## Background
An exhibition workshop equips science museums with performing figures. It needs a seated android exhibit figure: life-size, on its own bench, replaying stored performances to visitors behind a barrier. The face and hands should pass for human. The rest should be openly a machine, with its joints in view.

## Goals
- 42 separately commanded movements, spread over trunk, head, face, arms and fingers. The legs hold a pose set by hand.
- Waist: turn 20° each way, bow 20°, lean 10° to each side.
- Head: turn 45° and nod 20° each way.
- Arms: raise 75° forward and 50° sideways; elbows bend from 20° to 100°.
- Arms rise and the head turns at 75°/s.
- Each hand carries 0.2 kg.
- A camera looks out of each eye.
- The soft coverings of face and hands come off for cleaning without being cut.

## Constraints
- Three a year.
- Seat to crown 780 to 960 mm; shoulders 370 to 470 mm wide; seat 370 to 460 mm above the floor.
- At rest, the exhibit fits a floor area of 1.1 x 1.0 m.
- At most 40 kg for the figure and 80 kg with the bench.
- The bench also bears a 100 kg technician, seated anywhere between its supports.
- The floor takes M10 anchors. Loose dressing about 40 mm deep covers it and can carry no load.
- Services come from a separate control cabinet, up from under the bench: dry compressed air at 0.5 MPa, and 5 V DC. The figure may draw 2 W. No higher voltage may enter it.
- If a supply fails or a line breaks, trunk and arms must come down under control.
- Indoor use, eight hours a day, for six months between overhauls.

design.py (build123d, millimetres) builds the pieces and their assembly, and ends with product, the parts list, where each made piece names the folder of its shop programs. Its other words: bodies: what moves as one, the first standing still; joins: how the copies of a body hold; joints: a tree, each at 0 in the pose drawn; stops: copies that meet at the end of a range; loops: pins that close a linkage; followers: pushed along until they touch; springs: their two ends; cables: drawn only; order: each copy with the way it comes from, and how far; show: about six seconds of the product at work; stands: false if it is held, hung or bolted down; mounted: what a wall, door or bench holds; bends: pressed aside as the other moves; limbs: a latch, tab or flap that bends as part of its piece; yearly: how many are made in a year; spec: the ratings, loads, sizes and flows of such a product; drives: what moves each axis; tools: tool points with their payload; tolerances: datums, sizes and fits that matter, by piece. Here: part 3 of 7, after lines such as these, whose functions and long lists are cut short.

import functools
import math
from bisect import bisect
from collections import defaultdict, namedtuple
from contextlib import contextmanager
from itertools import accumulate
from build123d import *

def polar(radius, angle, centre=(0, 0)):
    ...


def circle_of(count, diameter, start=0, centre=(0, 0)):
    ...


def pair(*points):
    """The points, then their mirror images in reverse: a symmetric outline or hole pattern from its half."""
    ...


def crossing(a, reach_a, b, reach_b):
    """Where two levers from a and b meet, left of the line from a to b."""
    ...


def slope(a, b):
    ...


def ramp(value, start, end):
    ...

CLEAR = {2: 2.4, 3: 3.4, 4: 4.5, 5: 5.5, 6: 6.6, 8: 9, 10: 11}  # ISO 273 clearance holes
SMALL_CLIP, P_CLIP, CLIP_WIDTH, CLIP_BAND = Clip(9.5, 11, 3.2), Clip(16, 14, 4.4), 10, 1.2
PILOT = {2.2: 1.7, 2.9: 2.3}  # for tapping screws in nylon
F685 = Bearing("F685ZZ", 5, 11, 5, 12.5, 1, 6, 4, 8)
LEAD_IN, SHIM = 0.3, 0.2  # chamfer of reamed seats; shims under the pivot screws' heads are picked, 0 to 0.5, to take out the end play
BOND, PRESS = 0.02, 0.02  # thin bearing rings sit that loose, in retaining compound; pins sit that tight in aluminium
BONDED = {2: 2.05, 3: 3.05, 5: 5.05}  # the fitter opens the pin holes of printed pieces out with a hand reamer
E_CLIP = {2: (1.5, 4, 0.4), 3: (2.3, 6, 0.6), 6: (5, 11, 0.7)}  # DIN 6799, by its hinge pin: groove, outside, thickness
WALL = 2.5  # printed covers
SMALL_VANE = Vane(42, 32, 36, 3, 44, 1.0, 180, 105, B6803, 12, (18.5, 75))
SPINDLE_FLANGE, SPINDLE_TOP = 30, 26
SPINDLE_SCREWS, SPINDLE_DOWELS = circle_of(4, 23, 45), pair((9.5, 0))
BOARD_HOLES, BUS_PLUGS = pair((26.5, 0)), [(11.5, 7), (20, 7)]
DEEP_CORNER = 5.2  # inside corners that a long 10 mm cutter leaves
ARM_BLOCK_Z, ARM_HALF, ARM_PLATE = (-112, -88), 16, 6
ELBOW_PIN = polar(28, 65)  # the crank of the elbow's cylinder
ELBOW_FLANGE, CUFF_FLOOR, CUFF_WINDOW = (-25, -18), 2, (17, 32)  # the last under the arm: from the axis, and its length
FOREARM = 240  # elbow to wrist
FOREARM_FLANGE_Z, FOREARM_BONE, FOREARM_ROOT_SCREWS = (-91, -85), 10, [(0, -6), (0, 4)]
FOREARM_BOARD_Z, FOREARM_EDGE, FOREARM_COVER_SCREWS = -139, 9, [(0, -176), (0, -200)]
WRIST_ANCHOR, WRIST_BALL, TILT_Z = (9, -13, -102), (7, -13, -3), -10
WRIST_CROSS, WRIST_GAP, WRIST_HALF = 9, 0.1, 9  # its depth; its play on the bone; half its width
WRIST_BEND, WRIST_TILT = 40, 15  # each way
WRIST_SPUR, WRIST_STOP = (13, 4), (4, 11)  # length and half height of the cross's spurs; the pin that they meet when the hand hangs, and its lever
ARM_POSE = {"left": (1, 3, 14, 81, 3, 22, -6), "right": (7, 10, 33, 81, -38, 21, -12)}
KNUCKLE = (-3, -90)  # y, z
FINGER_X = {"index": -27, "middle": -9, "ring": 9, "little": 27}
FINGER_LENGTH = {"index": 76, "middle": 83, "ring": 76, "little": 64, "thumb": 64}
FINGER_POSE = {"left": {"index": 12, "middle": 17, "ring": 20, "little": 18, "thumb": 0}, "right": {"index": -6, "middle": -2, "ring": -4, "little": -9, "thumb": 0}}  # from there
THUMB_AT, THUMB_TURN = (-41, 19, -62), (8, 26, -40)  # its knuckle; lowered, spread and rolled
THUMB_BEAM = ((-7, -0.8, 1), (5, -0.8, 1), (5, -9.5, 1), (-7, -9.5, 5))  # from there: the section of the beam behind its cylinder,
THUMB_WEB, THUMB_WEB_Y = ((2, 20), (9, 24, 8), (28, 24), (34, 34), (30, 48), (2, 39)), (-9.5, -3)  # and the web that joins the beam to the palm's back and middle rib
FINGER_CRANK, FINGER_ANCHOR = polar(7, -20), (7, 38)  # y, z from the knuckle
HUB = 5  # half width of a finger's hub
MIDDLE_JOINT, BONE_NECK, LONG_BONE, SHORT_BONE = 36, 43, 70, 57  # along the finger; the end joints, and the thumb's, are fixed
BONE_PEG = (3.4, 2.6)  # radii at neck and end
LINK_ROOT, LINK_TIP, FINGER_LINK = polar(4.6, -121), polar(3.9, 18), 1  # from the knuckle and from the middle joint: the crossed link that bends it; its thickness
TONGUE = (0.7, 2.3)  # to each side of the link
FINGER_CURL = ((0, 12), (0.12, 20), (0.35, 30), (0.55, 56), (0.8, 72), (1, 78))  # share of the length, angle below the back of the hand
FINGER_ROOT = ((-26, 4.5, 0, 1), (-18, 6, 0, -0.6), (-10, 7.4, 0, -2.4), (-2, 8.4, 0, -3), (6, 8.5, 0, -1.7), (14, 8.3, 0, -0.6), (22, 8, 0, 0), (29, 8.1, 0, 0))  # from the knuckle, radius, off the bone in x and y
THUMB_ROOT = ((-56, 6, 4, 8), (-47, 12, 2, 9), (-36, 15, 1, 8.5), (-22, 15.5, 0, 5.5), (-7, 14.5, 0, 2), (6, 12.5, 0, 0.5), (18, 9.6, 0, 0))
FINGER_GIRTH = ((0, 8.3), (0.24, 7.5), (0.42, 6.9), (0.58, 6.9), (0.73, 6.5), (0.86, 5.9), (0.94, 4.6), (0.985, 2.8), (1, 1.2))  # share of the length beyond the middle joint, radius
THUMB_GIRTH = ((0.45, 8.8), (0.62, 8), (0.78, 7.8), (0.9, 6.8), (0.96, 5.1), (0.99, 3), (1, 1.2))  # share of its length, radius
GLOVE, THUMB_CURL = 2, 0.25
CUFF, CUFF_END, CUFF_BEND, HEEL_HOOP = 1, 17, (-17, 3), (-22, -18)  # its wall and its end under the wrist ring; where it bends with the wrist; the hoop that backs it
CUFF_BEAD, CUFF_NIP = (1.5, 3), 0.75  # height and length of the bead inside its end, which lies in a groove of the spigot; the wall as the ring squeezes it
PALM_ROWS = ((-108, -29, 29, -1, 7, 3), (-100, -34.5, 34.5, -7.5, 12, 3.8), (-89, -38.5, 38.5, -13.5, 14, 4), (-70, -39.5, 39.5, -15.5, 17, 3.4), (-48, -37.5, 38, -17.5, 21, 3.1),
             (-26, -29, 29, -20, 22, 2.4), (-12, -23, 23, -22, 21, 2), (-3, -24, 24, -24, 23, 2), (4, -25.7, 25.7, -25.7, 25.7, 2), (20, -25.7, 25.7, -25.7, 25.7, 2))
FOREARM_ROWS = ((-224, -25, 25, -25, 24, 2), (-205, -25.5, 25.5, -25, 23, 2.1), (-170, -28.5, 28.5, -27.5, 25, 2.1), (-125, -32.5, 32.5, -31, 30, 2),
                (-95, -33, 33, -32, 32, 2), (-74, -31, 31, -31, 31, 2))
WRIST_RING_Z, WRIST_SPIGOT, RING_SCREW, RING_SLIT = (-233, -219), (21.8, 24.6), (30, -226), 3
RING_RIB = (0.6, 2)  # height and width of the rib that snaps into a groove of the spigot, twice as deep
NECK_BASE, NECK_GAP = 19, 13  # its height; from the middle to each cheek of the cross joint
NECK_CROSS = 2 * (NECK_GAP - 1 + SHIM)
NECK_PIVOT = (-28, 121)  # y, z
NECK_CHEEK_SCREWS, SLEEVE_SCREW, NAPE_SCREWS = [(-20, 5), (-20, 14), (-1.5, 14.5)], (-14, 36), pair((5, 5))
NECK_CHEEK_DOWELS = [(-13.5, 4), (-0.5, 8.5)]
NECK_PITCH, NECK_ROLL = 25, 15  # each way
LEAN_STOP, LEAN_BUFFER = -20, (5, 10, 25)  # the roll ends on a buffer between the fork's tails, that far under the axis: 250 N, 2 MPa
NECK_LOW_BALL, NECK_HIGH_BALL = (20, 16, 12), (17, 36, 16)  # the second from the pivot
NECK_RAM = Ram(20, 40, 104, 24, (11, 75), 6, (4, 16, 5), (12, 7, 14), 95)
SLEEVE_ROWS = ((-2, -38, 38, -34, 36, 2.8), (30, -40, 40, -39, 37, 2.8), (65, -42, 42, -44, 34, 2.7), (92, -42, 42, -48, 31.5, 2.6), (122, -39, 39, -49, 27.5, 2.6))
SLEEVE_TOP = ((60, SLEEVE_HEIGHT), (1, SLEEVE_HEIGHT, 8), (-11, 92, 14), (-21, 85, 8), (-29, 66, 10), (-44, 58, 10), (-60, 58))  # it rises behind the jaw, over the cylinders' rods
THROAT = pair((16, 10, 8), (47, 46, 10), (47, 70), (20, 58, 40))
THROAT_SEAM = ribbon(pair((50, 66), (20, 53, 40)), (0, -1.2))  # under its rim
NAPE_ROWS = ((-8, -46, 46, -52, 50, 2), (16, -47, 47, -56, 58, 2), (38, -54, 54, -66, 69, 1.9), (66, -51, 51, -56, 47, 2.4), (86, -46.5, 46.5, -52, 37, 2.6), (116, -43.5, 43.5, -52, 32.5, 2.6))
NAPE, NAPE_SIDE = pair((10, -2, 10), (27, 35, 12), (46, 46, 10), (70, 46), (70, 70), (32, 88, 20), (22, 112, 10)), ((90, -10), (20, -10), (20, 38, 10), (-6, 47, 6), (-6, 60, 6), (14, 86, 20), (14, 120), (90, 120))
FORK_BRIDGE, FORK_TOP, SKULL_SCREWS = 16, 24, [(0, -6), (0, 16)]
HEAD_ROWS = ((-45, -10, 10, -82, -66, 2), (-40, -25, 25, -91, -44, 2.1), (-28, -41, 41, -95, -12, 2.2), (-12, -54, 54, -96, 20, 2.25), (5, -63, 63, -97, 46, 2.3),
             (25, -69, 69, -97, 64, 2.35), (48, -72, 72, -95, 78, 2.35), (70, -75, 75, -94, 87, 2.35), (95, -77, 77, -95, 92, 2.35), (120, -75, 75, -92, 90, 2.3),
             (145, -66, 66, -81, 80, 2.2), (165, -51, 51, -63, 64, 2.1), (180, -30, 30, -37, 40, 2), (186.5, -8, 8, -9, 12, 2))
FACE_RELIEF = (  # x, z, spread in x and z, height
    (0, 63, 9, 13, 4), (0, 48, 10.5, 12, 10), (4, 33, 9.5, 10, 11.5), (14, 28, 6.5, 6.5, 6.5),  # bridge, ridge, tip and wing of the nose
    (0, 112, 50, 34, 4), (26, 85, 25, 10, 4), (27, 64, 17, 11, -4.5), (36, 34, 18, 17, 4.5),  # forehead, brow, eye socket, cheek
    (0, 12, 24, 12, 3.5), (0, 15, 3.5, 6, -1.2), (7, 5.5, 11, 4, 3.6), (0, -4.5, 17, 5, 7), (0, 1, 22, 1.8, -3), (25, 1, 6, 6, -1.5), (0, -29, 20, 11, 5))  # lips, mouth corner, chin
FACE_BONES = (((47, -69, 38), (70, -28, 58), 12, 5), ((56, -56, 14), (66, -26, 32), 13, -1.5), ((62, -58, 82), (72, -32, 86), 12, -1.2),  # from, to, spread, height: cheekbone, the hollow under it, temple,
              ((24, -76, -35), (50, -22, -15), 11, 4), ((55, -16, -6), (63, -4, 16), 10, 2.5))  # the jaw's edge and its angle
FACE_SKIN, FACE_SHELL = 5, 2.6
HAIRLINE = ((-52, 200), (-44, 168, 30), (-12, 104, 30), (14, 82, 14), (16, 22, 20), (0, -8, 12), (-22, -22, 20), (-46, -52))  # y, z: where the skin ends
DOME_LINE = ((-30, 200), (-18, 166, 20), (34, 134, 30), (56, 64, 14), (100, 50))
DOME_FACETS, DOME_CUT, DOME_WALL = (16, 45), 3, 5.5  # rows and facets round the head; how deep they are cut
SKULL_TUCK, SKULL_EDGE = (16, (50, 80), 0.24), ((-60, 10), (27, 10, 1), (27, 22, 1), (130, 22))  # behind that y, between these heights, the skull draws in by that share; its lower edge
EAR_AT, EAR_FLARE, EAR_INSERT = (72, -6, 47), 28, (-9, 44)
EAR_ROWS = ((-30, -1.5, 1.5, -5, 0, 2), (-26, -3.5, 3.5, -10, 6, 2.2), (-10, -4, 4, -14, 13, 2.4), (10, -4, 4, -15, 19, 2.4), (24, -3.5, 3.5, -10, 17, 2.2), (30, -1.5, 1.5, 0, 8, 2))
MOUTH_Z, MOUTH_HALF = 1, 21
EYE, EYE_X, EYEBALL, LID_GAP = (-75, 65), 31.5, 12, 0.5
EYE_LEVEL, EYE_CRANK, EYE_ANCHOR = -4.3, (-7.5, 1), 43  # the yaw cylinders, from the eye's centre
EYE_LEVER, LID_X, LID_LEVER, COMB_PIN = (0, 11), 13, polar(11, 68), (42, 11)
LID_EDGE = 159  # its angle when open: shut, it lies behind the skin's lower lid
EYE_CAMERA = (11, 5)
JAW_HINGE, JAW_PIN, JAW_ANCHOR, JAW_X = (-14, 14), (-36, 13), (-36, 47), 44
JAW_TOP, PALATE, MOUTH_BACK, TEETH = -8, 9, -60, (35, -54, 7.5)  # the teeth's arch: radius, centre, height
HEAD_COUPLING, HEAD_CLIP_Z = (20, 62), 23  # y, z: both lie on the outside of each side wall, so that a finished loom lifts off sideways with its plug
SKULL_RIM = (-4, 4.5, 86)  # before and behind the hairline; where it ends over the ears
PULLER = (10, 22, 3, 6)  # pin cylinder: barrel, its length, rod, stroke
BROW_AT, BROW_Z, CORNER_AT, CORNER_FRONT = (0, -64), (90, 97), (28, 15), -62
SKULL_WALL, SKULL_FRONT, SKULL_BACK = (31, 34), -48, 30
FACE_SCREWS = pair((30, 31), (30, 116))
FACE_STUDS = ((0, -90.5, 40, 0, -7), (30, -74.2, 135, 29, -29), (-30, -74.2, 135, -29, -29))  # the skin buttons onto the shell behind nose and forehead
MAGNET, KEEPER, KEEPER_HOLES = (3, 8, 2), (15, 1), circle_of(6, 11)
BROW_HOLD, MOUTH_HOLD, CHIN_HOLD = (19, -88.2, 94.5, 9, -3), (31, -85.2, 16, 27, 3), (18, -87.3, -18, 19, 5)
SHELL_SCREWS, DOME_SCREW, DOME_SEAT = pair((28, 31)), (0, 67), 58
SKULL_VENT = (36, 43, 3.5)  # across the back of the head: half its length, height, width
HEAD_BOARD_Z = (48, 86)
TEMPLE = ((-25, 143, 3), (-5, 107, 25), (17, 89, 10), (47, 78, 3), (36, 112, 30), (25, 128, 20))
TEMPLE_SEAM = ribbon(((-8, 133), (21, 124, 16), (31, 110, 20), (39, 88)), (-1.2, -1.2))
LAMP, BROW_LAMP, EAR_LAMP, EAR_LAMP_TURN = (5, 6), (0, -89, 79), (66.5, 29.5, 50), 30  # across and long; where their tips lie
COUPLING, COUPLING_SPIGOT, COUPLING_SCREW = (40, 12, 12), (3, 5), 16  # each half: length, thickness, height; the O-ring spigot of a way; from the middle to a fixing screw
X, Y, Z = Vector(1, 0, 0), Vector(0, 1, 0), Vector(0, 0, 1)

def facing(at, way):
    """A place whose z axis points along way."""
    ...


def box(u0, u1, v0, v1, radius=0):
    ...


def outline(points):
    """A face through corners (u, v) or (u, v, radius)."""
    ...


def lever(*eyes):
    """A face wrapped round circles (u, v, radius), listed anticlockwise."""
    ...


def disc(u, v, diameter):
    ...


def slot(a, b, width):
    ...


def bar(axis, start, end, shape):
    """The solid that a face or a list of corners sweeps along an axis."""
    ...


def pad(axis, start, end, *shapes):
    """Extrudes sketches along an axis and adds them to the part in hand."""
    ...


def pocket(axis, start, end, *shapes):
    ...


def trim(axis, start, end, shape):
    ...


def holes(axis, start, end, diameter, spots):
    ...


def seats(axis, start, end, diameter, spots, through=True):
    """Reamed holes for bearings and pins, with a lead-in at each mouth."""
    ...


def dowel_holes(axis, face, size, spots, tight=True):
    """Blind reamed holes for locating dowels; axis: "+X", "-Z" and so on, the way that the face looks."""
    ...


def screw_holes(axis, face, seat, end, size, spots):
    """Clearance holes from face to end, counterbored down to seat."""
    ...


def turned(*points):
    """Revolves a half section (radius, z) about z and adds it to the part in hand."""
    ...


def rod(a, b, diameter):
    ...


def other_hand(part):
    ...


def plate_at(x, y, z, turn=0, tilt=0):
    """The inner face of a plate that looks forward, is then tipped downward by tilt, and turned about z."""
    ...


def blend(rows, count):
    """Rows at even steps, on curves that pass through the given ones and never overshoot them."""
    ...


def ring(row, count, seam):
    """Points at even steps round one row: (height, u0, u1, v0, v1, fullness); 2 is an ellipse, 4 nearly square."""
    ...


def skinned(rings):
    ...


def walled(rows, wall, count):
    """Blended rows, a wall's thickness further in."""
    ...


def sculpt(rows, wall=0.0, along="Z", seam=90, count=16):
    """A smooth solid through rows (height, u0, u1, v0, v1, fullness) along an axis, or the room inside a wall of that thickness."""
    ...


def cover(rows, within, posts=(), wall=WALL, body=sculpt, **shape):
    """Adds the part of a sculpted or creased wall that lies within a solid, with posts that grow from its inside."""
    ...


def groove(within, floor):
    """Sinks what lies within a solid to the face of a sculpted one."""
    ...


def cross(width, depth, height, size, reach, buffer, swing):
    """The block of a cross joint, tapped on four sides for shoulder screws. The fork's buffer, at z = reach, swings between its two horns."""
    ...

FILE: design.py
def make_elbow_block():
    """The elbow axis lies along x; the forearm points to -z."""
    half, (low, high) = ARM_HALF - 1 + SHIM, ELBOW_FLANGE
    with BuildPart() as block:
        pad("X", -half, half, [(-14.5, high - 1), (-14.5, high), (-9, high, DEEP_CORNER), (-9, 3, 10), (ELBOW_PIN[0] - 3.5, ELBOW_PIN[1] + 9.5, 7), (ELBOW_PIN[0] + 9, ELBOW_PIN[1] + 4, 6),
                               (9, -3, 12), (9, high, DEEP_CORNER), (14.5, high), (14.5, high - 1)])
        pad("Z", low, high, disc(0, 0, SMALL_VANE.outside))
        pocket("Z", 12, 40, box(-4.2, 4.2, -20, 30))
        holes("X", -half, half, 6, [(0, 0)])
        seats("X", -half, half, 6 - PRESS, [ELBOW_PIN])
        holes("Z", low, high + 3, 3, circle_of(3, SMALL_VANE.circle, 270))
    return block.part


def make_elbow_cuff():
    top = ELBOW_FLANGE[0]
    with BuildPart() as cuff:
        turned((12, top), (24.5, top), (27, top - 3), (30, top - 48), (28.5, top - 48), (25.5, top - 3.5), (24, top - CUFF_FLOOR), (12, top - CUFF_FLOOR))
        holes("Z", top, top - CUFF_FLOOR, CLEAR[3], circle_of(3, SMALL_VANE.circle, 270))
        pocket("Z", top, top - CUFF_WINDOW[1], box(-40, 40, CUFF_WINDOW[0], 40))  # bares the actuator's ports, and lets the two flat looms in
    return cuff.part


# ---- Forearm and wrist ----
def make_forearm_flange():
    low, high = FOREARM_FLANGE_Z
    with BuildPart() as flange:
        pad("Z", low, high, disc(0, 0, SPINDLE_FLANGE))
        holes("Z", low, high, CLEAR[3], SPINDLE_SCREWS)
        screw_holes("Z", high, high - 3.5, low, 3, FOREARM_ROOT_SCREWS)
        seats("Z", low, high, 3 + BOND, SPINDLE_DOWELS)
    return flange.part


def wrist_stop():
    """y and z of the pin in the bone that the cross's spurs meet."""
    size, reach = WRIST_STOP
    return polar(WRIST_SPUR[1] + size / 2, WRIST_BEND + 90, polar(reach, WRIST_BEND, (0, -FOREARM)))


def tilt_floor():
    """The ledge of the palm that the cross's lower corners meet at the ends of the tilt."""
    cos, sin = polar(1, WRIST_TILT)
    return TILT_Z - (WRIST_CROSS / 2 - 1) * cos - (WRIST_HALF - 1) * sin - 1


def make_forearm_bone():
    top, (_, y, z), half = FOREARM_FLANGE_Z[0], WRIST_ANCHOR, FOREARM_BONE / 2
    with BuildPart() as bone:
        pad("X", -half, half, [(FOREARM_EDGE, top), (FOREARM_EDGE, 8 - FOREARM, 5), (5, 3 - FOREARM, 6), (5, -FOREARM - 5, 4.5), (-5, -FOREARM - 5, 4.5),
                               (-4, z - 5, 3.2), (y - 4, z - 5, 4), (y - 4, top, 3)])
        holes("X", -half, half, CLEAR[3], [(y, z)])
        seats("X", -half, half, 4.05, [(0, -FOREARM)])
        seats("X", -half, half, WRIST_STOP[0] - PRESS, [wrist_stop()])
        holes("Z", top, top - 9, 3, FOREARM_ROOT_SCREWS)
        holes("Y", FOREARM_EDGE, -6, 2, [(0, FOREARM_BOARD_Z + z) for z, _ in BOARD_HOLES])
        holes("Y", FOREARM_EDGE, -6, 3, FOREARM_COVER_SCREWS)
    return bone.part


def make_wrist_cross():
    """The bend axis lies along x, the tilt axis along y."""
    half, ear, (spur, top) = WRIST_CROSS / 2, FOREARM_BONE / 2 + WRIST_GAP, WRIST_SPUR
    with BuildPart() as block:
        pad("Y", -half, half, pair((WRIST_HALF, top), (WRIST_HALF, TILT_Z - half, 1)))
        pad("Y", half, spur, box(-WRIST_HALF, WRIST_HALF, -top, top))
        pocket("Y", -half, spur, box(-ear, ear, -7, 10, 2.1))
        pocket("Y", -half, -3, box(-WRIST_HALF, WRIST_HALF, top / 2, top))  # room for the rods
        holes("X", ear, WRIST_HALF, 4.05, [(0, 0)])
        holes("X", -WRIST_HALF, -ear, 3, [(0, 0)])
        seats("Y", -half, half, 3.05, [(0, TILT_Z)])
    return block.part


# ---- Hand ----
def wrist_turn(raised, tilt):
    """The hand's place on the wrist's bend axis."""
    return Rot(-raised, 0, 0) * Pos(0, 0, TILT_Z) * Rot(0, tilt, 0) * Pos(0, 0, -TILT_Z)


def knuckle_place(finger):
    if finger == "thumb":
        lowered, spread, rolled = THUMB_TURN
        return Pos(THUMB_AT) * Rot(lowered, 0, 0) * Rot(0, spread, 0) * Rot(0, 0, rolled)
    return Pos(FINGER_X[finger], *KNUCKLE)


def interpolate(table, at):
    k = min(bisect([row[0] for row in table], at), len(table) - 1)
    (a, p), (b, q) = table[k - 1], table[k]
    return p + (q - p) * (at - a) / (b - a)


def finger_plane(distance, curl=1):
    """The cross section at that distance from the knuckle, along the curled finger."""
    angle = lambda s: interpolate(FINGER_CURL, min(max(curl * s / FINGER_LENGTH["middle"], 0), 1))
    way = lambda s: Vector(0, *polar(1, angle(s) - 90))
    return Plane(sum((way(distance * (k + 0.5) / 20) * (distance / 20) for k in range(20)), Vector()), x_dir=X, z_dir=way(distance))


def finger_body(sections, curl):
    return skinned([[finger_plane(s, curl).from_local_coords(p) for p in circle_of(10, 2 * radius, 90)] for s, radius in sections])


def on_finger(distance, offset=(0, 0)):
    """y and z, from the knuckle."""
    _, y, z = finger_plane(distance).origin
    return (y + offset[0], z + offset[1])


def tongues(x, shape):
    for side in (1, -1):
        pad("X", x + side * TONGUE[0], x + side * TONGUE[1], shape)


def make_finger_root_bone():
    """Two cheeks and a bridge; the link runs between them."""
    joint, waist, gap = on_finger(MIDDLE_JOINT), on_finger(MIDDLE_JOINT / 2), TONGUE[1] + 0.2
    with BuildPart() as bone:
        for side in (1, -1):
            pad("X", side * gap, side * HUB, lever((0, 0, 4.6), (*FINGER_CRANK, 2.8)))
            pad("X", side * gap, side * 4.2, lever((0, 0, 4.5), (*waist, 3.7)), lever((*waist, 3.65), (*joint, 3.3)))
        bridge = Rot(0, 0, slope((0, 0), joint))
        pad("X", -gap, gap, bridge * outline(box(20, 28.5, -4.6, -1.8)))
        for side in (1, -1):
            pad("X", side * TONGUE[0], side * gap, bridge * outline(box(12, 28.5, -4.6, 1.6)))
        holes("X", -HUB, HUB, 2.2, [(0, 0)])
        holes("X", -HUB, HUB, BONDED[2], [FINGER_CRANK])
        holes("X", -HUB, HUB, 2, [joint])
    return bone.part


def peg_planes(length):
    """Neck and end of the straight, tapered peg of a finger bone."""
    neck, end = (finger_plane(distance).origin for distance in (BONE_NECK, length))
    return [Plane(at, x_dir=X, z_dir=end - neck) for at in (neck, end)]


def tapered(*sections):
    """Straight from circle to circle; each is a plane and a radius."""
    return Solid.make_loft([Wire.make_circle(radius, plane) for plane, radius in sections], ruled=True)


def finger_bone(length):
    """From the middle joint to the fingertip."""
    joint, pin = on_finger(MIDDLE_JOINT), on_finger(MIDDLE_JOINT, LINK_TIP)
    with BuildPart() as bone:
        tongues(0, lever((*joint, 3), (*on_finger(BONE_NECK + 3), 1.8), (*pin, 1.9)))
        add(tapered(*zip(peg_planes(length), BONE_PEG)))
        holes("X", -HUB, HUB, 2.2, [joint])
        holes("X", -HUB, HUB, 2, [pin])
    return bone.part


def finger_link_length():
    return math.dist(LINK_ROOT, on_finger(MIDDLE_JOINT, LINK_TIP))


def middle_bend(angle):
    """How far the link turns a finger's middle joint when its knuckle turns by that angle."""
    joint = on_finger(MIDDLE_JOINT)
    posed = polar(math.hypot(*joint), slope((0, 0), joint) + angle)
    return slope(posed, crossing(LINK_ROOT, finger_link_length(), posed, math.hypot(*LINK_TIP))) - slope((0, 0), LINK_TIP) - angle


def make_finger_link():
    eyes = [(0, 0), (finger_link_length(), 0)]
    with BuildPart() as link:
        pad("X", -FINGER_LINK / 2, FINGER_LINK / 2, *(disc(*eye, 4.2) for eye in eyes), box(0, eyes[1][0], -1.3, 1.3))
        holes("X", -FINGER_LINK, FINGER_LINK, BONDED[2], eyes)
    return link.part


def middle_turn(angle):
    joint = Pos(0, *on_finger(MIDDLE_JOINT))
    return joint * Rot(angle, 0, 0) * joint.inverse()


def finger_skin(finger, pose, inset):
    """A finger's outside, or the room in it, from its knuckle."""
    length, last = FINGER_LENGTH[finger] - inset, -2 if inset else None
    if finger == "thumb":
        sections = [*THUMB_ROOT, *((share * length, girth, 0, 0) for share, girth in THUMB_GIRTH[:last])]
        places = [finger_plane(s, THUMB_CURL).location for s, *_ in sections]
    else:
        sections = [*FINGER_ROOT, *((MIDDLE_JOINT + share * (length - MIDDLE_JOINT), girth, 0, 0) for share, girth in FINGER_GIRTH[:last])]
        places = [Rot(pose * ramp(s, -10, 8), 0, 0) * middle_turn(middle_bend(pose) * ramp(s - MIDDLE_JOINT, -1, 1)) * finger_plane(s).location for s, *_ in sections]
    return skinned([[(place * Pos(u, v, 0)).position for u, v in circle_of(10, 2 * (radius - inset), 90, (x, -y))] for place, (_, radius, x, y) in zip(places, sections)])


def make_long_finger_bone():
    return finger_bone(LONG_BONE)


def make_short_finger_bone():
    return finger_bone(SHORT_BONE)


def make_thumb_bone():
    with BuildPart() as bone:
        pad("X", -HUB, HUB, lever((0, 0, 4.2), (*FINGER_CRANK, 2.8)))
        add(finger_body([(1 + (SHORT_BONE - 1) * k / 7, radius) for k, radius in enumerate((3.6, 4.2, 4.4, 4.6, 4.6, 4.1, 3.9, 3.2))], THUMB_CURL))
        pocket("X", -2, 2, disc(*FINGER_CRANK, 6.4), box(3.2, 12, FINGER_CRANK[1], 8))
        holes("X", -HUB, HUB, 2.3, [(0, 0)])
        holes("X", -HUB, HUB, BONDED[2], [FINGER_CRANK])
    return bone.part


def make_palm_left():
    (y, z), (_, ball_y, ball_z), thumb = KNUCKLE, WRIST_BALL, knuckle_place("thumb")
    anchor, gap = (y + FINGER_ANCHOR[0], z + FINGER_ANCHOR[1]), WRIST_CROSS / 2 + 0.3
    link_pin, edge, floor = (y + LINK_ROOT[0], z + LINK_ROOT[1]), FINGER_X["little"] + HUB, tilt_floor()
    with BuildPart() as palm:
        pad("Y", -11, -8.5, pair((5, -12), (12, -24, 6), (24, -45, 6), (27, z + 6, 3)))  # the back of the hand
        pad("X", -4, 4, [(gap, TILT_Z + 4), (8, TILT_Z + 4), (8, -28), (1, -47), (-11, -47), (-11, -12), (-9, TILT_Z + 4), (-gap, TILT_Z + 4), (-gap, floor), (gap, floor)])  # tilt fork
        pad("Y", -10, gap, pair((WRIST_HALF, floor), (WRIST_HALF, floor - 3), (3, floor - 10)))
        pad("X", -3, 3, lever((ball_y, ball_z, 4.3), (-10.5, -14, 4)))
        for x in FINGER_X.values():
            for side in (1, -1):
                pad("X", x + side * 2, x + side * 5, lever((*anchor, 3), (-7, anchor[1] - 3, 2.5)))
            tongues(x, lever((y, z, 2.6), (-6.5, z + 10, 2), (*link_pin, 2.2)))
        for x in (-18, 0, 18):  # knuckle lugs, and ribs between the cylinders
            pad("X", x - 3.7, x + 3.7, lever((y, z, 3.4), (-7.5, z + 16, 2.5)))
            pad("X", x - 1.8, x + 1.8, [(-10, z + 5), (0.5, z), (2, anchor[1] - 3), (1, -46), (-10, -40)])
        pad("X", -32, 32, box(-10, -5.5, anchor[1] - 8, anchor[1]))
        pad("X", -edge - 3, edge + 3, box(-8.6, -4.5, z + 7, z + 15, 1))  # carries the tongues and the outer cheeks
        for side in (1, -1):
            pad("X", side * (edge + 0.3), side * (edge + 3), lever((y, z, 3.4), (-5.5, z + 11, 3)))
        pad("Z", *HEEL_HOOP, outline(box(-22, 22, -18, 18, 17.5)).cut(outline(box(-20, 20, -16, 16, 15.5))).face(), box(-17.5, 17.5, -11, -8.5))
        holes("X", -edge, edge, 2, [link_pin])
        add([thumb * bar("X", side * (HUB + 0.3), side * (HUB + 3), lever((0, 0, 3.6), (-4.2, 10, 3.6))) for side in (1, -1)])
        add([thumb * bar("X", side * 2, side * 5, lever((*FINGER_ANCHOR, 3), (-4, 36, 3))) for side in (1, -1)])
        add([thumb * bar("X", -HUB - 3, HUB + 3, box(-8.5, -1, 7.5, 13, 1)), thumb * bar("Z", 9, 40, THUMB_BEAM)])
        add(thumb * bar("Y", *THUMB_WEB_Y, THUMB_WEB) & bar("Y", -10, 30, box(-50, 0, -60, 0)))
        holes("X", -40, 40, BONDED[2], [KNUCKLE, anchor])
        holes("X", -4, 4, BONDED[5], [(ball_y, ball_z)])
        holes("Y", 9, -12, 3, [(0, TILT_Z)])
        add([thumb * bar("X", -9, 9, disc(*spot, 2)) for spot in ((0, 0), FINGER_ANCHOR)], mode=Mode.SUBTRACT)
    return palm.part


def make_palm_right():
    return other_hand(make_palm_left())


@functools.cache
def hand_body(inset, hand):
    """The glove's outside, or a body that far under it, drawn as a left one; the inner one stands out of the cuff."""
    *_, raised, tilt = ARM_POSE[hand]
    rows, rings = ((PALM_ROWS[0][0] + inset, *PALM_ROWS[0][1:]), *PALM_ROWS[1:-1], (PALM_ROWS[-1][0] + inset, *PALM_ROWS[-1][1:])), []
    for z, x0, x1, y0, y1, power in blend(rows, 30):
        share, webs = ramp(z, *CUFF_BEND), Rot(FINGER_POSE[hand]["middle"] * ramp(z, KNUCKLE[1] + 6, rows[0][0]), 0, 0)
        wall, bend = inset * (1 - share * (1 - CUFF / GLOVE)), wrist_turn(share * raised, share * tilt).inverse() * Pos(0, *KNUCKLE) * webs * Pos(0, *KNUCKLE).inverse()
        rings.append([(bend * Pos(p.Y, p.Z, z)).position for p in ring((z, x0 + wall, x1 - wall, y0 + wall, y1 - wall, power), 24, 90)])
    whole = skinned(rings)
    for finger, pose in FINGER_POSE[hand].items():
        whole = whole.fuse(knuckle_place(finger) * finger_skin(finger, pose, inset))
    return whole

def cuff_mouth(hand):
    return wrist_turn(*ARM_POSE[hand][-2:]).inverse() * Pos(0, 0, CUFF_END)


def glove_room(hand):
    """The glove's inside, with a neck that forms the cuff's bead."""
    height, length = CUFF_BEAD
    neck = Solid.revolve(Plane.XZ * outline(box(WRIST_SPIGOT[1] - height, 35, -length, 10, 0.4)), 360, Axis.Z)
    return hand_body(GLOVE, hand).cut(cuff_mouth(hand) * neck)


def glove(hand):
    with BuildPart() as skin:
        add(hand_body(0, hand).cut(glove_room(hand)), clean=False)
        add(cuff_mouth(hand) * bar("Z", 0, 20, disc(0, 0, 70)), mode=Mode.SUBTRACT, clean=False)
    return skin.part


def make_hand_skin_left():
    return glove("left")


def make_hand_skin_right():
    return other_hand(glove("right"))


def make_forearm_cover():
    (low, high), (bore, seat), (deep, length), end = WRIST_RING_Z, WRIST_SPIGOT, CUFF_BEAD, CUFF_END - FOREARM
    grooves = [corner for floor, start, finish in ((seat - deep, end - length - 0.1, end + 0.7), (seat - 2 * RING_RIB[0], high - RING_RIB[1] - 0.1, high))
               for corner in ((seat, start), (floor, start), (floor, finish), (seat, finish))]
    with BuildPart() as shell:
        posts = [rod((x, FOREARM_EDGE, z), (x, 40, z), 9) for x, z in FOREARM_COVER_SCREWS]
        cover(FOREARM_ROWS, bar("Z", FOREARM_ROWS[0][0] + 5, FOREARM_ROWS[-1][0] - 0.5, disc(0, 0, 100)), posts, 2, seam=270, count=10)
        screw_holes("Y", 40, FOREARM_EDGE + 6, FOREARM_EDGE, 3, FOREARM_COVER_SCREWS)
        turned((bore + 1.5, low), (seat, low, 0.6), *grooves[:-1], (seat + 2, high), (seat + 2, high + 1.5, 1), (bore, high + 1.5), (bore, low + 5))  # spigot for the cuff, and a collar behind the ring
    return shell.part


def make_wrist_ring():
    """A slit collar that bears on the glove's cuff alone, and shuts its bead into the groove. The slit leaves its screw 0.5 more of squeeze."""
    (low, high), grip, rib, (y, z) = WRIST_RING_Z, WRIST_SPIGOT[1] + CUFF_NIP, WRIST_SPIGOT[1] - RING_RIB[0], RING_SCREW
    with BuildPart() as band:
        turned((grip + 0.5, low), (27.2, low), (27.8, low + 2), (27.2, low + 4.5), (27.2, high - 4.5), (27.8, high - 2), (27, high),
               (WRIST_SPIGOT[1], high), (rib, high - 1), (rib, high - RING_RIB[1]), (grip, high - RING_RIB[1]), (grip, low + 1))
        pad("X", -8, 5, lever((y, z, 2.8), (y - 1.5, z, 2.9)))  # lugs under the wrist
        add([rod((*polar(26.8, angle), z), (*polar(27.8, angle), z), 3) for angle in range(135, 450, 45)])  # studs
        pocket("X", -RING_SLIT / 2, RING_SLIT / 2, box(0, 40, low, high))
        holes("X", 0, 12, 2.4, [RING_SCREW])
        holes("X", -8, 0, PILOT[2.2], [RING_SCREW])
    return band.part


# ---- Neck ----
def make_neck_base():
    half, (_, y, z) = NECK_GAP, NECK_LOW_BALL
    with BuildPart() as base:
        pad("Z", 0, NECK_BASE, box(-half, half, -24, 24, 2))
        screw_holes("Z", NECK_BASE, 10, 0, 3, SPINDLE_SCREWS)
        holes("X", -half, half, 4, [(y, z)])
        holes("X", -half, half, 3, NECK_CHEEK_SCREWS)
        dowel_holes("-X", -half, 3, NECK_CHEEK_DOWELS)
        dowel_holes("+X", half, 3, NECK_CHEEK_DOWELS)
        dowel_holes("-Z", 0, 3, SPINDLE_DOWELS, False)
        holes("Y", 24, 14, 3, NAPE_SCREWS)
    return base.part


def make_neck_cheek():
    y, z = NECK_PIVOT
    with BuildPart() as cheek:
        pad("X", 0, F685.cheek, [(-25, 0, 2), (4.5, 0, 2), (4, 9, 6), (0.5, 22, 20), (-2, 45, 20), (y + 8.5, z + 8.5, 8), (y - 9.5, z + 8.5, 8),
                                 (y - 9.5, z - 8, 20), (y - 1, z - 35, 40)])
        holes("X", 0, F685.cheek, CLEAR[3], NECK_CHEEK_SCREWS)
        seats("X", 0, F685.cheek, 3 + BOND, NECK_CHEEK_DOWELS)
        holes("X", 0, F685.cheek, 3, [SLEEVE_SCREW])
        seats("X", 0, F685.cheek, F685.outside + BOND, [NECK_PIVOT])
    return cheek.part


def make_neck_cross():
    return cross(NECK_CROSS, NECK_CROSS, 10, F685.bore, LEAN_STOP, LEAN_BUFFER, NECK_ROLL)


def make_head_fork():
    inner, outer, (x, y, z) = NECK_GAP, NECK_GAP + F685.cheek, NECK_HIGH_BALL
    half = x - NECK_RAM.ball[2] / 2
    with BuildPart() as fork:
        pad("X", -half, half, [(-outer, -8), (-inner, -8), (-inner, FORK_BRIDGE, 4), (inner, FORK_BRIDGE, 4), (inner, -8), (outer, -8),
                               (outer, z - 7, 3), (y + 7, z - 7, 7), (y + 7, FORK_TOP, 7), (-outer, FORK_TOP)])
        pad("X", -5, 5, box(-outer, -inner, LEAN_STOP - 5, -8), box(inner, outer, LEAN_STOP - 5, -8))  # tails
        seats("Y", -outer, outer, LEAN_BUFFER[0] - PRESS, [(0, LEAN_STOP)])
        seats("Y", -outer, outer, F685.outside + BOND, [(0, 0)])
        holes("X", -half, half, 4, [(y, z)])
        holes("Z", FORK_TOP, FORK_TOP - 9, 3, SKULL_SCREWS)
    return fork.part


def make_neck_sleeve():
    face = NECK_GAP + F685.cheek
    with BuildPart() as sleeve:
        posts = [rod((side * face, *SLEEVE_SCREW), (side * 60, *SLEEVE_SCREW), 9) for side in (1, -1)]
        cover(SLEEVE_ROWS, bar("X", -60, 60, [(-60, 2), (60, 2), *SLEEVE_TOP]), posts, 2, count=6)
        pocket("Y", -60, -22, box(-21, 21, -10, 52, 6))
        pocket("Y", 20, 60, box(-10, 10, -5, 10, 4))
        for side in (1, -1):
            screw_holes("X", side * 60, side * (face + 6), side * face, 3, [SLEEVE_SCREW])
    return sleeve.part


def make_throat_plate():
    with BuildPart() as plate:
        add((sculpt(SLEEVE_ROWS, -2.5, count=6) & bar("Y", -70, -6, THROAT)).cut(sculpt(SLEEVE_ROWS, -0.2, count=6)), clean=False)
        groove(bar("Y", -70, -2, THROAT_SEAM), sculpt(SLEEVE_ROWS, -1.6, count=6))
    return plate.part


def make_nape_plate():
    with BuildPart() as plate:
        cover(NAPE_ROWS, bar("Y", -10, 90, NAPE) & bar("X", -80, 80, NAPE_SIDE), [bar("Y", 24, 90, slot(*NAPE_SCREWS, 9))], 2, seam=270, count=12)
        screw_holes("Y", 90, 30, 24, 3, NAPE_SCREWS)
    return plate.part


# ---- Head ----
def relief(x, z):
    """How far the features stand before the plain head."""
    return sum(height * math.exp(-(((x - side * cx) / sx) ** 2) - ((z - cz) / sz) ** 2) for cx, cz, sx, sz, height in FACE_RELIEF for side in ((1, -1) if cx else (1,)))


def swelling(at):
    """How far cheekbone and jaw lift the skin at a point of the plain head."""
    at, total = Vector(abs(at.X), at.Y, at.Z), 0
    for start, end, spread, height in FACE_BONES:
        run, off = Vector(end) - Vector(start), at - Vector(start)
        total += height * math.exp(-(((off - run * min(max(off.dot(run) / run.dot(run), 0), 1)).length / spread) ** 2))
    return total


@functools.cache
def face_body():
    rings = []
    for z, _, x1, y0, y1, power in blend(HEAD_ROWS, 90):
        points = []
        for k in range(56):
            share = k / 28 - 1
            turn = math.pi * (0.32 * share + 0.68 * share**3)  # close together at the nose
            reach = (abs(math.sin(turn)) ** power + abs(math.cos(turn)) ** power) ** (-1 / power)
            x, y = x1 * reach * math.sin(turn), (y0 + y1 - (y1 - y0) * reach * math.cos(turn)) / 2
            lift = swelling(Vector(x, y, z))
            x, y = x + lift * math.sin(turn), y - lift * math.cos(turn)
            if math.cos(turn) > 0:
                y -= relief(x, z) * min(1, 2 * math.cos(turn))
                over_lid = EYE[0] - (EYEBALL + 4) + ((abs(x) - EYE_X) ** 2 + (z - EYE[1]) ** 2) / 27
                y = min(y, over_lid) - 1.2 * math.log(1 + math.exp(-abs(y - over_lid) / 1.2))
            points.append(Vector(x, y, z))
        rings.append(points)
    return skinned(rings)


def head_body(inset):
    return sculpt(HEAD_ROWS if inset < 1 else HEAD_ROWS[1:-1], inset, seam=270 if inset < 4 else 90, count=24)


def tucked(x, y, z):
    start, (low, high), share = SKULL_TUCK
    depth = ramp(z, high, low)
    return Vector(x, y - share * depth * depth * (3 - 2 * depth) * max(y - start, 0), z)


@functools.cache
def skull_body(inset):
    return skinned([[tucked(p.Y, p.Z, p.X) for p in ring(row, 24, 270)] for row in walled(HEAD_ROWS[3 : -1 if inset else None], inset, 24)])


def crystal():
    """The dome's outside, cut in triangular facets."""
    levels, count = DOME_FACETS
    rings = []
    for level, rows in enumerate(zip(*(walled(HEAD_ROWS[6:], inset, levels) for inset in (0, DOME_CUT)))):
        peaks, pits = (ring(row, 2 * count, 270)[level % 2 :: 2] for row in rows)
        spots = [pit if (k - level % 2) % 3 == 0 and level < levels - 2 else peak for k, (peak, pit) in enumerate(zip(peaks, pits))]
        rings.append([tucked(p.Y, p.Z, p.X) for p in spots])
    corners = [rings[0], rings[-1]]
    for level in range(levels - 1):
        even, odd = rings[level + level % 2], rings[level + 1 - level % 2]
        corners += [facet for k in range(count) for facet in ((even[k - 1], even[k], odd[k - 1]), (odd[k - 1], even[k], odd[k]))]
    return Solid(Shell([Face(Wire.make_polygon(points)) for points in corners])).fix()


def behind(line, gap=0.0):
    """All that lies behind a line in the side view."""
    points = [(y + gap, *rest) for y, *rest in line]
    return bar("X", -110, 110, [*points, (130, points[-1][1]), (130, points[0][1])])


def ear_place():
    """The left one, flared out from the head."""
    return Pos(EAR_AT) * Rot(0, 6, 0) * Rot(0, 0, -EAR_FLARE)


def ear():
    shell = sculpt(EAR_ROWS, count=12).cut(Pos(4.2, 1.5, 3) * sculpt(tuple((0.74 * z, x0, x1, 0.7 * y0, 0.7 * y1, n) for z, x0, x1, y0, y1, n in EAR_ROWS), count=12))
    return ear_place() * shell


def face_openings():
    almond = Face(Wire([Edge.make_three_point_arc((-13, -1), (-1, 5.6), (13.5, 0.5)), Edge.make_three_point_arc((13.5, 0.5), (1, -5.2), (-13, -1))]))
    left = [Pos(EYE_X, 0, EYE[1]) * bar("Y", -120, EYE[0] - 1, almond), rod((8, -110, 18), (7.5, -109, 26), 5), bar("X", 60, 90, disc(*EAR_INSERT, 12.6)),
            bar("Y", -120, -70, disc(MOUTH_HALF, MOUTH_Z, 1.6))]  # round corners keep the mouth from tearing
    return [*left, *(solid.mirror(Plane.YZ) for solid in left), bar("Y", -120, -70, slot((-MOUTH_HALF, MOUTH_Z), (MOUTH_HALF, MOUTH_Z), 0.8))]


def eye_sockets():
    return [Pos(side * EYE_X, *EYE) * Rot(0, 90, 0) * Rot(0, 0, 90) * Solid.make_sphere(EYEBALL + LID_GAP + 1.6) for side in (1, -1)]


@functools.cache
def face_outside():
    return face_body().fuse(ear(), ear().mirror(Plane.YZ)).cut(*face_openings())


def both_sides(place):
    x, y, z, turn, tilt = place
    return [place, (-x, y, z, -turn, tilt)]


def on_skin(places, half):
    """A turned shape at places on the inside of the face, with z pointing into the skin."""
    return [plate_at(*place) * Solid.revolve(Plane.XZ * outline(half), 360, Axis.Z) for place in places]


def face_studs(play=0.0):
    return on_skin(FACE_STUDS, [(0, -1), (2 + play, -1), (2 + play, 1.6 - play), (2.7 + play, 1.6 - play), (2.7 + play, 2.2), (1.7 + play, 3 + play), (0, 3 + play)])


def skin_pockets():
    """The sockets of the studs, and the recesses in which the keepers are potted; those in the cheeks are flared, as they lie aslant to their pull."""
    size, thick = KEEPER
    return [*face_studs(0.1), *on_skin([*both_sides(BROW_HOLD), *both_sides(CHIN_HOLD)], box(0, size / 2, -2, thick)),
            *on_skin(both_sides(MOUTH_HOLD), [(0, -4), (size / 2 + 3, -4), (size / 2, thick), (0, thick)])]


def magnet_seats(*places):
    """A seat and a peg for a ring magnet at each place of the part in hand."""
    bore, outside, length = MAGNET
    seat, land, peg, tip = outside / 2 + 0.15, KEEPER[0] / 2 + 0.2, bore / 2 - 0.1, KEEPER[1] - 0.1
    add(on_skin(places, [(0, -length), (seat, -length), (seat, -0.1), (land, -0.1), (land, 2), (0, 2)]), mode=Mode.SUBTRACT, clean=False)
    add(on_skin(places, [(0, -length - 1.5), (seat + 1, -length - 1.5), (seat + 1, -length), (peg, -length), (peg, tip / 2), (peg - 0.3, tip), (0, tip)]), clean=False)


def make_skin_keeper():
    """It is primed and potted in the skin's recess; the silicone rivets it through the ring of holes."""
    size, thick = KEEPER
    with BuildPart() as keeper:
        pad("Z", 0, thick, disc(0, 0, size))
        holes("Z", 0, thick, 3.2, [(0, 0)])
        holes("Z", 0, thick, 2, KEEPER_HOLES)
    return keeper.part


def make_face_skin():
    with BuildPart() as skin:
        add(face_outside(), clean=False)
        for room in (behind(HAIRLINE), head_body(FACE_SKIN), *eye_sockets(), *skin_pockets()):
            add(room, mode=Mode.SUBTRACT, clean=False)
    return skin.part


def make_face_shell():
    with BuildPart() as shell:
        posts = [rod((x, SKULL_FRONT - 6, z), (x, -120, z), 9) for x, z in FACE_SCREWS]
        within = bar("X", -90, 90, [(-120, 25), (-40, 25), (-20, 10), (40, 10), (40, 179), (-120, 179)]).cut(behind(HAIRLINE, 1))
        add((head_body(FACE_SKIN + 0.2) & within).cut(head_body(FACE_SKIN + FACE_SHELL).cut(*posts)), clean=False)
        pocket("X", -90, 90, slot(EAR_INSERT, (40, EAR_INSERT[1]), 12.4))
        pocket("Y", -120, -56, box(6, 49, 47, 82, 8), box(-49, -6, 47, 82, 8), box(-33, 33, 88, 108, 4))
        holes("Y", -120, BROW_LAMP[1] + LAMP[1], BONDED[LAMP[0]], [BROW_LAMP[::2]])
        holes("Y", -120, SKULL_FRONT - 9, 6.2, FACE_SCREWS)
        holes("Y", -120, SKULL_FRONT, 3.2, FACE_SCREWS)
        add(face_studs(), clean=False)
    return shell.part


def make_skull_shell():
    with BuildPart() as shell:
        within = behind(HAIRLINE, 0.8).cut(behind(DOME_LINE, -0.3), bar("X", -110, 110, [(-60, -60), *SKULL_EDGE, (130, -60)]))
        posts = [rod((x, SKULL_BACK + 4, z), (x, 120, z), 9) for x, z in SHELL_SCREWS]
        add((skull_body(0) & within).cut(skull_body(WALL).cut(*posts)), clean=False)
        holes("Y", 120, SKULL_BACK + 7, 6.2, SHELL_SCREWS)
        holes("Y", 120, SKULL_BACK, 3.2, SHELL_SCREWS)
        half, height, width = SKULL_VENT
        pocket("Y", 120, SKULL_BACK, slot((-half, height), (half, height), width))
        for side in (1, -1):
            pocket("X", side * 45, side * 90, box(0, 21, 14, 82, 9))  # room for the ears
        lamp_hole = ear_lamp_place() * bar("Z", -LAMP[1], 3, disc(0, 0, BONDED[LAMP[0]]))
        add([lamp_hole, lamp_hole.mirror(Plane.YZ)], mode=Mode.SUBTRACT)
    return shell.part


def make_skull_rim():
    """The skin's edge is tucked under it."""
    before, after, low = SKULL_RIM
    with BuildPart() as rim:
        within = behind(HAIRLINE, before).cut(behind(HAIRLINE, after), bar("Z", -60, low, box(-120, 120, -120, 140)))
        add((head_body(-1.7) & within).cut(head_body(-0.2)), clean=False)
    return rim.part


def make_temple_plate_left():
    with BuildPart() as plate:
        add((head_body(-2.2) & bar("X", 30, 100, TEMPLE)).cut(head_body(-0.2)), clean=False)
        groove(bar("X", 30, 100, TEMPLE_SEAM), head_body(-1.4))
    return plate.part


def make_temple_plate_right():
    return other_hand(make_temple_plate_left())


def ear_lamp_place():
    return facing(EAR_LAMP, (*polar(1, EAR_LAMP_TURN), 0))


def make_lamp():
    """Its tip lies on the origin."""
    size, length = LAMP
    with BuildPart() as lamp:
        turned((0, -length), (size / 2, -length), (size / 2, 0, 1.5), (0, 0))
    return lamp.part


def make_skull_dome():
    recess = DOME_SCREW, (DOME_SCREW[0], DOME_SCREW[1] - 10)  # open below
    with BuildPart() as dome:
        add((crystal() & behind(DOME_LINE, 0.3)).cut(skull_body(DOME_WALL).cut(bar("Y", DOME_SEAT, 120, slot(*recess, 14)))), clean=False)
        pocket("Y", 120, DOME_SEAT + 3, slot(*recess, 10))
        holes("Y", 120, SKULL_BACK, 3.2, [DOME_SCREW])
    return dome.part


def make_ear_insert():
    with BuildPart() as insert:
        turned((1.6, 0), (5.8, 0), (5.8, 13), (8, 13.6), (8, 17, 2.5), (3.1, 17), (3.1, 3), (1.6, 3))
    return insert.part


def coupling_screws():
    y, z = HEAD_COUPLING
    return [(y + side * COUPLING_SCREW, z + COUPLING[2] - 3.5) for side in (1, -1)]


def head_clip_screw():
    return (HEAD_COUPLING[0] + SMALL_CLIP.reach, HEAD_CLIP_Z)


def make_skull_frame():
    (inner, outer), (ey, ez), floor, (barrel, length, _, _) = SKULL_WALL, EYE, FORK_TOP + 4, PULLER
    comb = (ey + COMB_PIN[0], ez + COMB_PIN[1])
    with BuildPart() as skull:
        pad("Z", FORK_TOP, floor, box(-outer, outer, SKULL_FRONT, SKULL_BACK))
        pad("Y", SKULL_BACK - 3, SKULL_BACK, box(-outer, outer, floor, 100))
        pad("Z", 84, 88, pair((8, ey - 3, 2), (8, -42), (outer, -42), (outer, -26)))  # bridge and nose beam
        for side in (1, -1):
            pad("X", side * inner, side * outer, [(SKULL_FRONT, floor), (SKULL_FRONT, 121), (-30, 121, 8), (SKULL_BACK, 100), (SKULL_BACK, floor)])
            pocket("X", side * inner, side * outer, [(-20, 56, 6), (-2, 56, 6), (-2, 77, 4), (24, 77, 6), (24, 95, 6), (-20, 104, 8)])  # the tubes' way in
            pad("X", side * (outer - 7), side * outer, *(disc(*spot, 8) for spot in [*coupling_screws(), head_clip_screw()]))
            pad("X", side * inner, side * outer, box(SKULL_BACK - 4, HEAD_COUPLING[0] + COUPLING[0] / 2 + 1, HEAD_COUPLING[1], HEAD_COUPLING[1] + COUPLING[2] + 2, 2),
                box(HEAD_COUPLING[0] - 5, head_clip_screw()[0] + 2.5, HEAD_CLIP_Z - 5, floor + 3, 3))
            pad("X", side * 4.7, side * 8, lever((ey, ez, 3.2), (ey + 4, 84, 3)))
            pad("X", side * 1.7, side * (LID_X - 1.7), lever((*comb, 3), (comb[0], 84, 3)))
            pad("X", side * (LID_X + 1.7), side * 18, lever((*comb, 3), (comb[0], 84, 3)))
            pad("X", side * inner, side * (JAW_X - 4.8), lever((*JAW_HINGE, 5), (JAW_HINGE[0], floor, 7)))
            pad("X", side * inner, side * 62, disc(*EAR_INSERT, 10))
            holes("X", side * 62, side * 52, PILOT[2.9], [EAR_INSERT])
            pad("Y", CORNER_FRONT + 4, CORNER_FRONT + length, lever((side * CORNER_AT[0], CORNER_AT[1], 7), (side * CORNER_AT[0], FORK_TOP - 1, 3.5)))
            pad("X", side * 18.5, side * 20, box(-78, MOUTH_BACK, -3, PALATE))
            holes("X", side * (outer - 7), side * outer, PILOT[2.9], [*coupling_screws(), head_clip_screw()])
        pad("X", -20, 20, [(-87, PALATE), (MOUTH_BACK, PALATE), (MOUTH_BACK, -20), (MOUTH_BACK + 2, -20), (MOUTH_BACK + 2, PALATE), (SKULL_FRONT + 6, FORK_TOP + 2),
                           (SKULL_FRONT - 1, FORK_TOP + 2), (MOUTH_BACK - 4, PALATE + 3), (-87, PALATE + 3)])  # palate and back of the mouth, which hide the drives
        pad("X", inner, JAW_X + 5, lever((*JAW_ANCHOR, 3), (JAW_ANCHOR[0], JAW_ANCHOR[1] + 6, 4)))
        pocket("X", JAW_X - 2, JAW_X + 2, disc(*JAW_ANCHOR, 8.6))
        pad("Z", 108, 124, lever((*BROW_AT, 7), (0, -50, 3)))
        pad("Z", 88, 110, box(-3, 3, -54, -46))
        pad("Y", SKULL_FRONT - 6, SKULL_FRONT + 6, *(disc(*spot, 9) for spot in FACE_SCREWS))
        pad("Y", SKULL_BACK - 8, SKULL_BACK + 4, *(disc(*spot, 9) for spot in SHELL_SCREWS))
        pad("Y", SKULL_BACK - 3, DOME_SEAT, disc(*DOME_SCREW, 9))
        standoffs = [(x, z) for x, _ in BOARD_HOLES for z in HEAD_BOARD_Z]
        pad("Y", SKULL_BACK - 5, SKULL_BACK + 3, *(disc(*spot, 5) for spot in standoffs))
        holes("Y", SKULL_BACK - 5, SKULL_BACK + 3, PILOT[2.2], standoffs)
        holes("Y", SKULL_FRONT - 6, SKULL_FRONT + 6, PILOT[2.9], FACE_SCREWS)
        holes("Y", SKULL_BACK - 8, SKULL_BACK + 4, PILOT[2.9], SHELL_SCREWS)
        holes("Y", DOME_SEAT - 10, DOME_SEAT, PILOT[2.9], [DOME_SCREW])
        holes("Y", CORNER_FRONT, CORNER_FRONT + length, barrel, pair(CORNER_AT))
        holes("Z", 108, 124, barrel, [BROW_AT])
        holes("Z", FORK_TOP, floor, CLEAR[3], SKULL_SCREWS)
        holes("Z", FORK_TOP, floor, 12, pair((20, -18)))  # the mouth corners' tubes
        holes("Y", SKULL_BACK - 3, SKULL_BACK, 9, pair((20, DOME_SCREW[1])))  # the boards' leads
        holes("X", -18, 18, BONDED[2], [EYE, comb])
        holes("X", 18, outer, 4, [comb])
        holes("X", inner, 50, BONDED[2], [JAW_ANCHOR])
        holes("X", -50, 50, BONDED[3], [JAW_HINGE])
    return skull.part


def make_eye_cradle():
    """The eyes' pitch axis lies along x."""
    low, high, x = EYE_LEVEL - 1.5, EYE_LEVEL + 1.5, EYE_X + EYE_CRANK[0]
    with BuildPart() as cradle:
        pad("X", -4.4, 4.4, lever((0, 0, 3.4), (*EYE_LEVER, 2.4)), lever((0, 0, 2.8), (16, -10.5, 1.4)))
        pad("Z", -12, -9, box(-EYE_X - 2.5, EYE_X + 2.5, 14, 19))
        for side in (1, -1):
            pad("Z", low, high, slot((side * EYE_X, 0), (side * EYE_X, 16), 4.6), disc(side * EYE_X, 0, 5.2))
            pad("Z", -12, high, box(side * (EYE_X - 2), side * (EYE_X + 2.5), 14, 19))
            pad("X", side * (x - 2.5), side * (x + 2.5), [(16, -12), (EYE_ANCHOR + 6, -12), (EYE_ANCHOR + 6, high + 2.4), (EYE_ANCHOR - 2.5, high + 2.4), (EYE_ANCHOR - 2.5, high + 0.2),
                                                           (EYE_ANCHOR + 3, high + 0.2), (EYE_ANCHOR + 3, low - 0.2), (EYE_ANCHOR - 2.5, low - 0.2), (EYE_ANCHOR - 2.5, -9), (16, -9)])
        pocket("X", -1.7, 1.7, box(-5, 5, 7.5, 16))
        pocket("X", -0.4, 0.4, box(-4, 2.3, -2.3, 2.3))  # for the clip of the lids' pin
        holes("X", -5, 5, BONDED[3], [(0, 0)])
        holes("X", -5, 5, 2, [EYE_LEVER])
        holes("Z", low, high, BONDED[3], pair((EYE_X, 0)))
        holes("Z", -12, 0, 2, pair((x, EYE_ANCHOR)))
    return cradle.part


def make_eyeball():
    with BuildPart() as ball:
        Sphere(EYEBALL, rotation=(0, 0, 90))
        pocket("Z", EYE_LEVEL - 1.7, EYE_LEVEL + 1.7, box(-15, 15, -2.8, 15))
        holes("Y", -EYEBALL, EYE_CAMERA[1] - EYEBALL, EYE_CAMERA[0], [(0, 0)])
        holes("Y", -EYEBALL, EYEBALL, 2, [(0, 3.5)])  # the camera's lead
        holes("Z", -EYEBALL, -1.5, 2, [(0, 0), *pair(EYE_CRANK)])
        holes("Z", -1.5, EYEBALL, 1.2, pair(EYE_CRANK))  # for a punch
        holes("X", -EYEBALL, EYEBALL, 2.4, [(0, 0)])  # lets the lids' pin pass
    return ball.part


def make_lid_pin():
    """The clip's groove lies in its middle, on the origin."""
    groove, _, thick = E_CLIP[2]
    half = [(0, -18), (0.7, -18), (0.995, -17.7), (0.995, -thick / 2 - 0.025), (groove / 2, -thick / 2 - 0.025)]
    with BuildPart() as pin:
        turned(*half, *((r, -z) for r, z in reversed(half)))
    return pin.part


def make_eye_camera():
    size, depth = EYE_CAMERA
    with BuildPart() as camera:
        Sphere(EYEBALL)
        trim("Z", EYEBALL - depth, EYEBALL + 1, disc(0, 0, size - 0.06))
        holes("Z", EYEBALL, EYEBALL - 0.6, 4, [(0, 0)])
    return camera.part


def make_eyelid_left():
    inside = EYEBALL + LID_GAP
    with BuildPart() as lid:
        with Locations((EYE_X, 0, 0)):
            Sphere(inside + 1, rotation=(0, 90, 0))
            Sphere(inside, rotation=(0, 90, 0), mode=Mode.SUBTRACT)
        trim("X", 0, EYE_X + 11, [(0, 0), polar(30, LID_EDGE), polar(30, 120), polar(30, 86)])
        pad("X", 8.3, EYE_X - inside, disc(0, 0, 5.4))
        pad("X", LID_X - 4, LID_X + 4, lever((0, 0, 2.6), (*LID_LEVER, 2.4)))
        pad("X", EYE_X - inside - 1.6, EYE_X - inside - 0.1, [(0, 0), polar(6, LID_EDGE), polar(6, 120), polar(6, 86)])
        pocket("X", LID_X - 1.7, LID_X + 1.7, box(-2, 12, 6.5, 16))
        holes("X", 0, EYE_X, 2.2, [(0, 0)])
        holes("X", 0, LID_X + 4, 2, [LID_LEVER])
    return lid.part


def make_eyelid_right():
    return other_hand(make_eyelid_left())


def skin_anchor(within, depth):
    """A pad that lies against the inside of the face."""
    return (head_body(FACE_SKIN + 0.3) & within).cut(head_body(FACE_SKIN + depth))


def make_jaw():
    with BuildPart() as jaw:
        add(skin_anchor(bar("X", -70, 70, [(-120, JAW_TOP), (-30, JAW_TOP), (-30, -16), (-72, -24), (-76, -32), (-120, -32)]), 3), clean=False)  # backs chin and jowls
        add(head_body(FACE_SKIN + 1.5) & bar("Z", JAW_TOP - 3, JAW_TOP - 0.5, box(-18, 18, -120, -72)), clean=False)  # carries the teeth
        for side in (1, -1):
            pad("X", side * (JAW_X - 4.5), side * (JAW_X + 4.5), lever((*JAW_HINGE, 4.5), (JAW_PIN[0] - 4, JAW_PIN[1] - 4, 7.5)))
            add(rod((side * JAW_X, -42, 7), (side * 20, -84, -19), 7.5) & head_body(FACE_SKIN + 1), clean=False)
        magnet_seats(*both_sides(CHIN_HOLD))
        pocket("X", JAW_X - 2, JAW_X + 2, slot(JAW_PIN, (JAW_PIN[0], 30), 7.5))
        holes("X", -50, 50, 3.3, [JAW_HINGE])
        holes("X", 30, 50, BONDED[2], [JAW_PIN])
    return jaw.part


def make_teeth():
    """Six front teeth on a gum plate, which lies on z = 0."""
    radius, middle, height = TEETH
    with BuildPart() as teeth:
        pad("Z", 0, 2, pair((7, middle - radius + 2, 15), (17, middle - radius + 6, 2), (17, middle - radius + 14, 2)))
        for turn in (-22.5, -13.5, -4.5, 4.5, 13.5, 22.5):
            add(Pos(0, middle, 0) * Rot(0, 0, turn) * bar("Y", -radius, 4 - radius, box(-2.55, 2.55, 1, height, 1)))
    return teeth.part


def make_brow_anchor():
    with BuildPart() as anchor:
        add(skin_anchor(bar("Y", -120, -60, box(-30, 30, BROW_Z[0] - 1, BROW_Z[1] + 3, 3)), 4), clean=False)
        magnet_seats(*both_sides(BROW_HOLD))
        pad("Z", BROW_Z[0] + 1, BROW_Z[1] - 0.5, slot(BROW_AT, (0, -84), 8))
        holes("Z", *BROW_Z, PULLER[2], [BROW_AT])
    return anchor.part
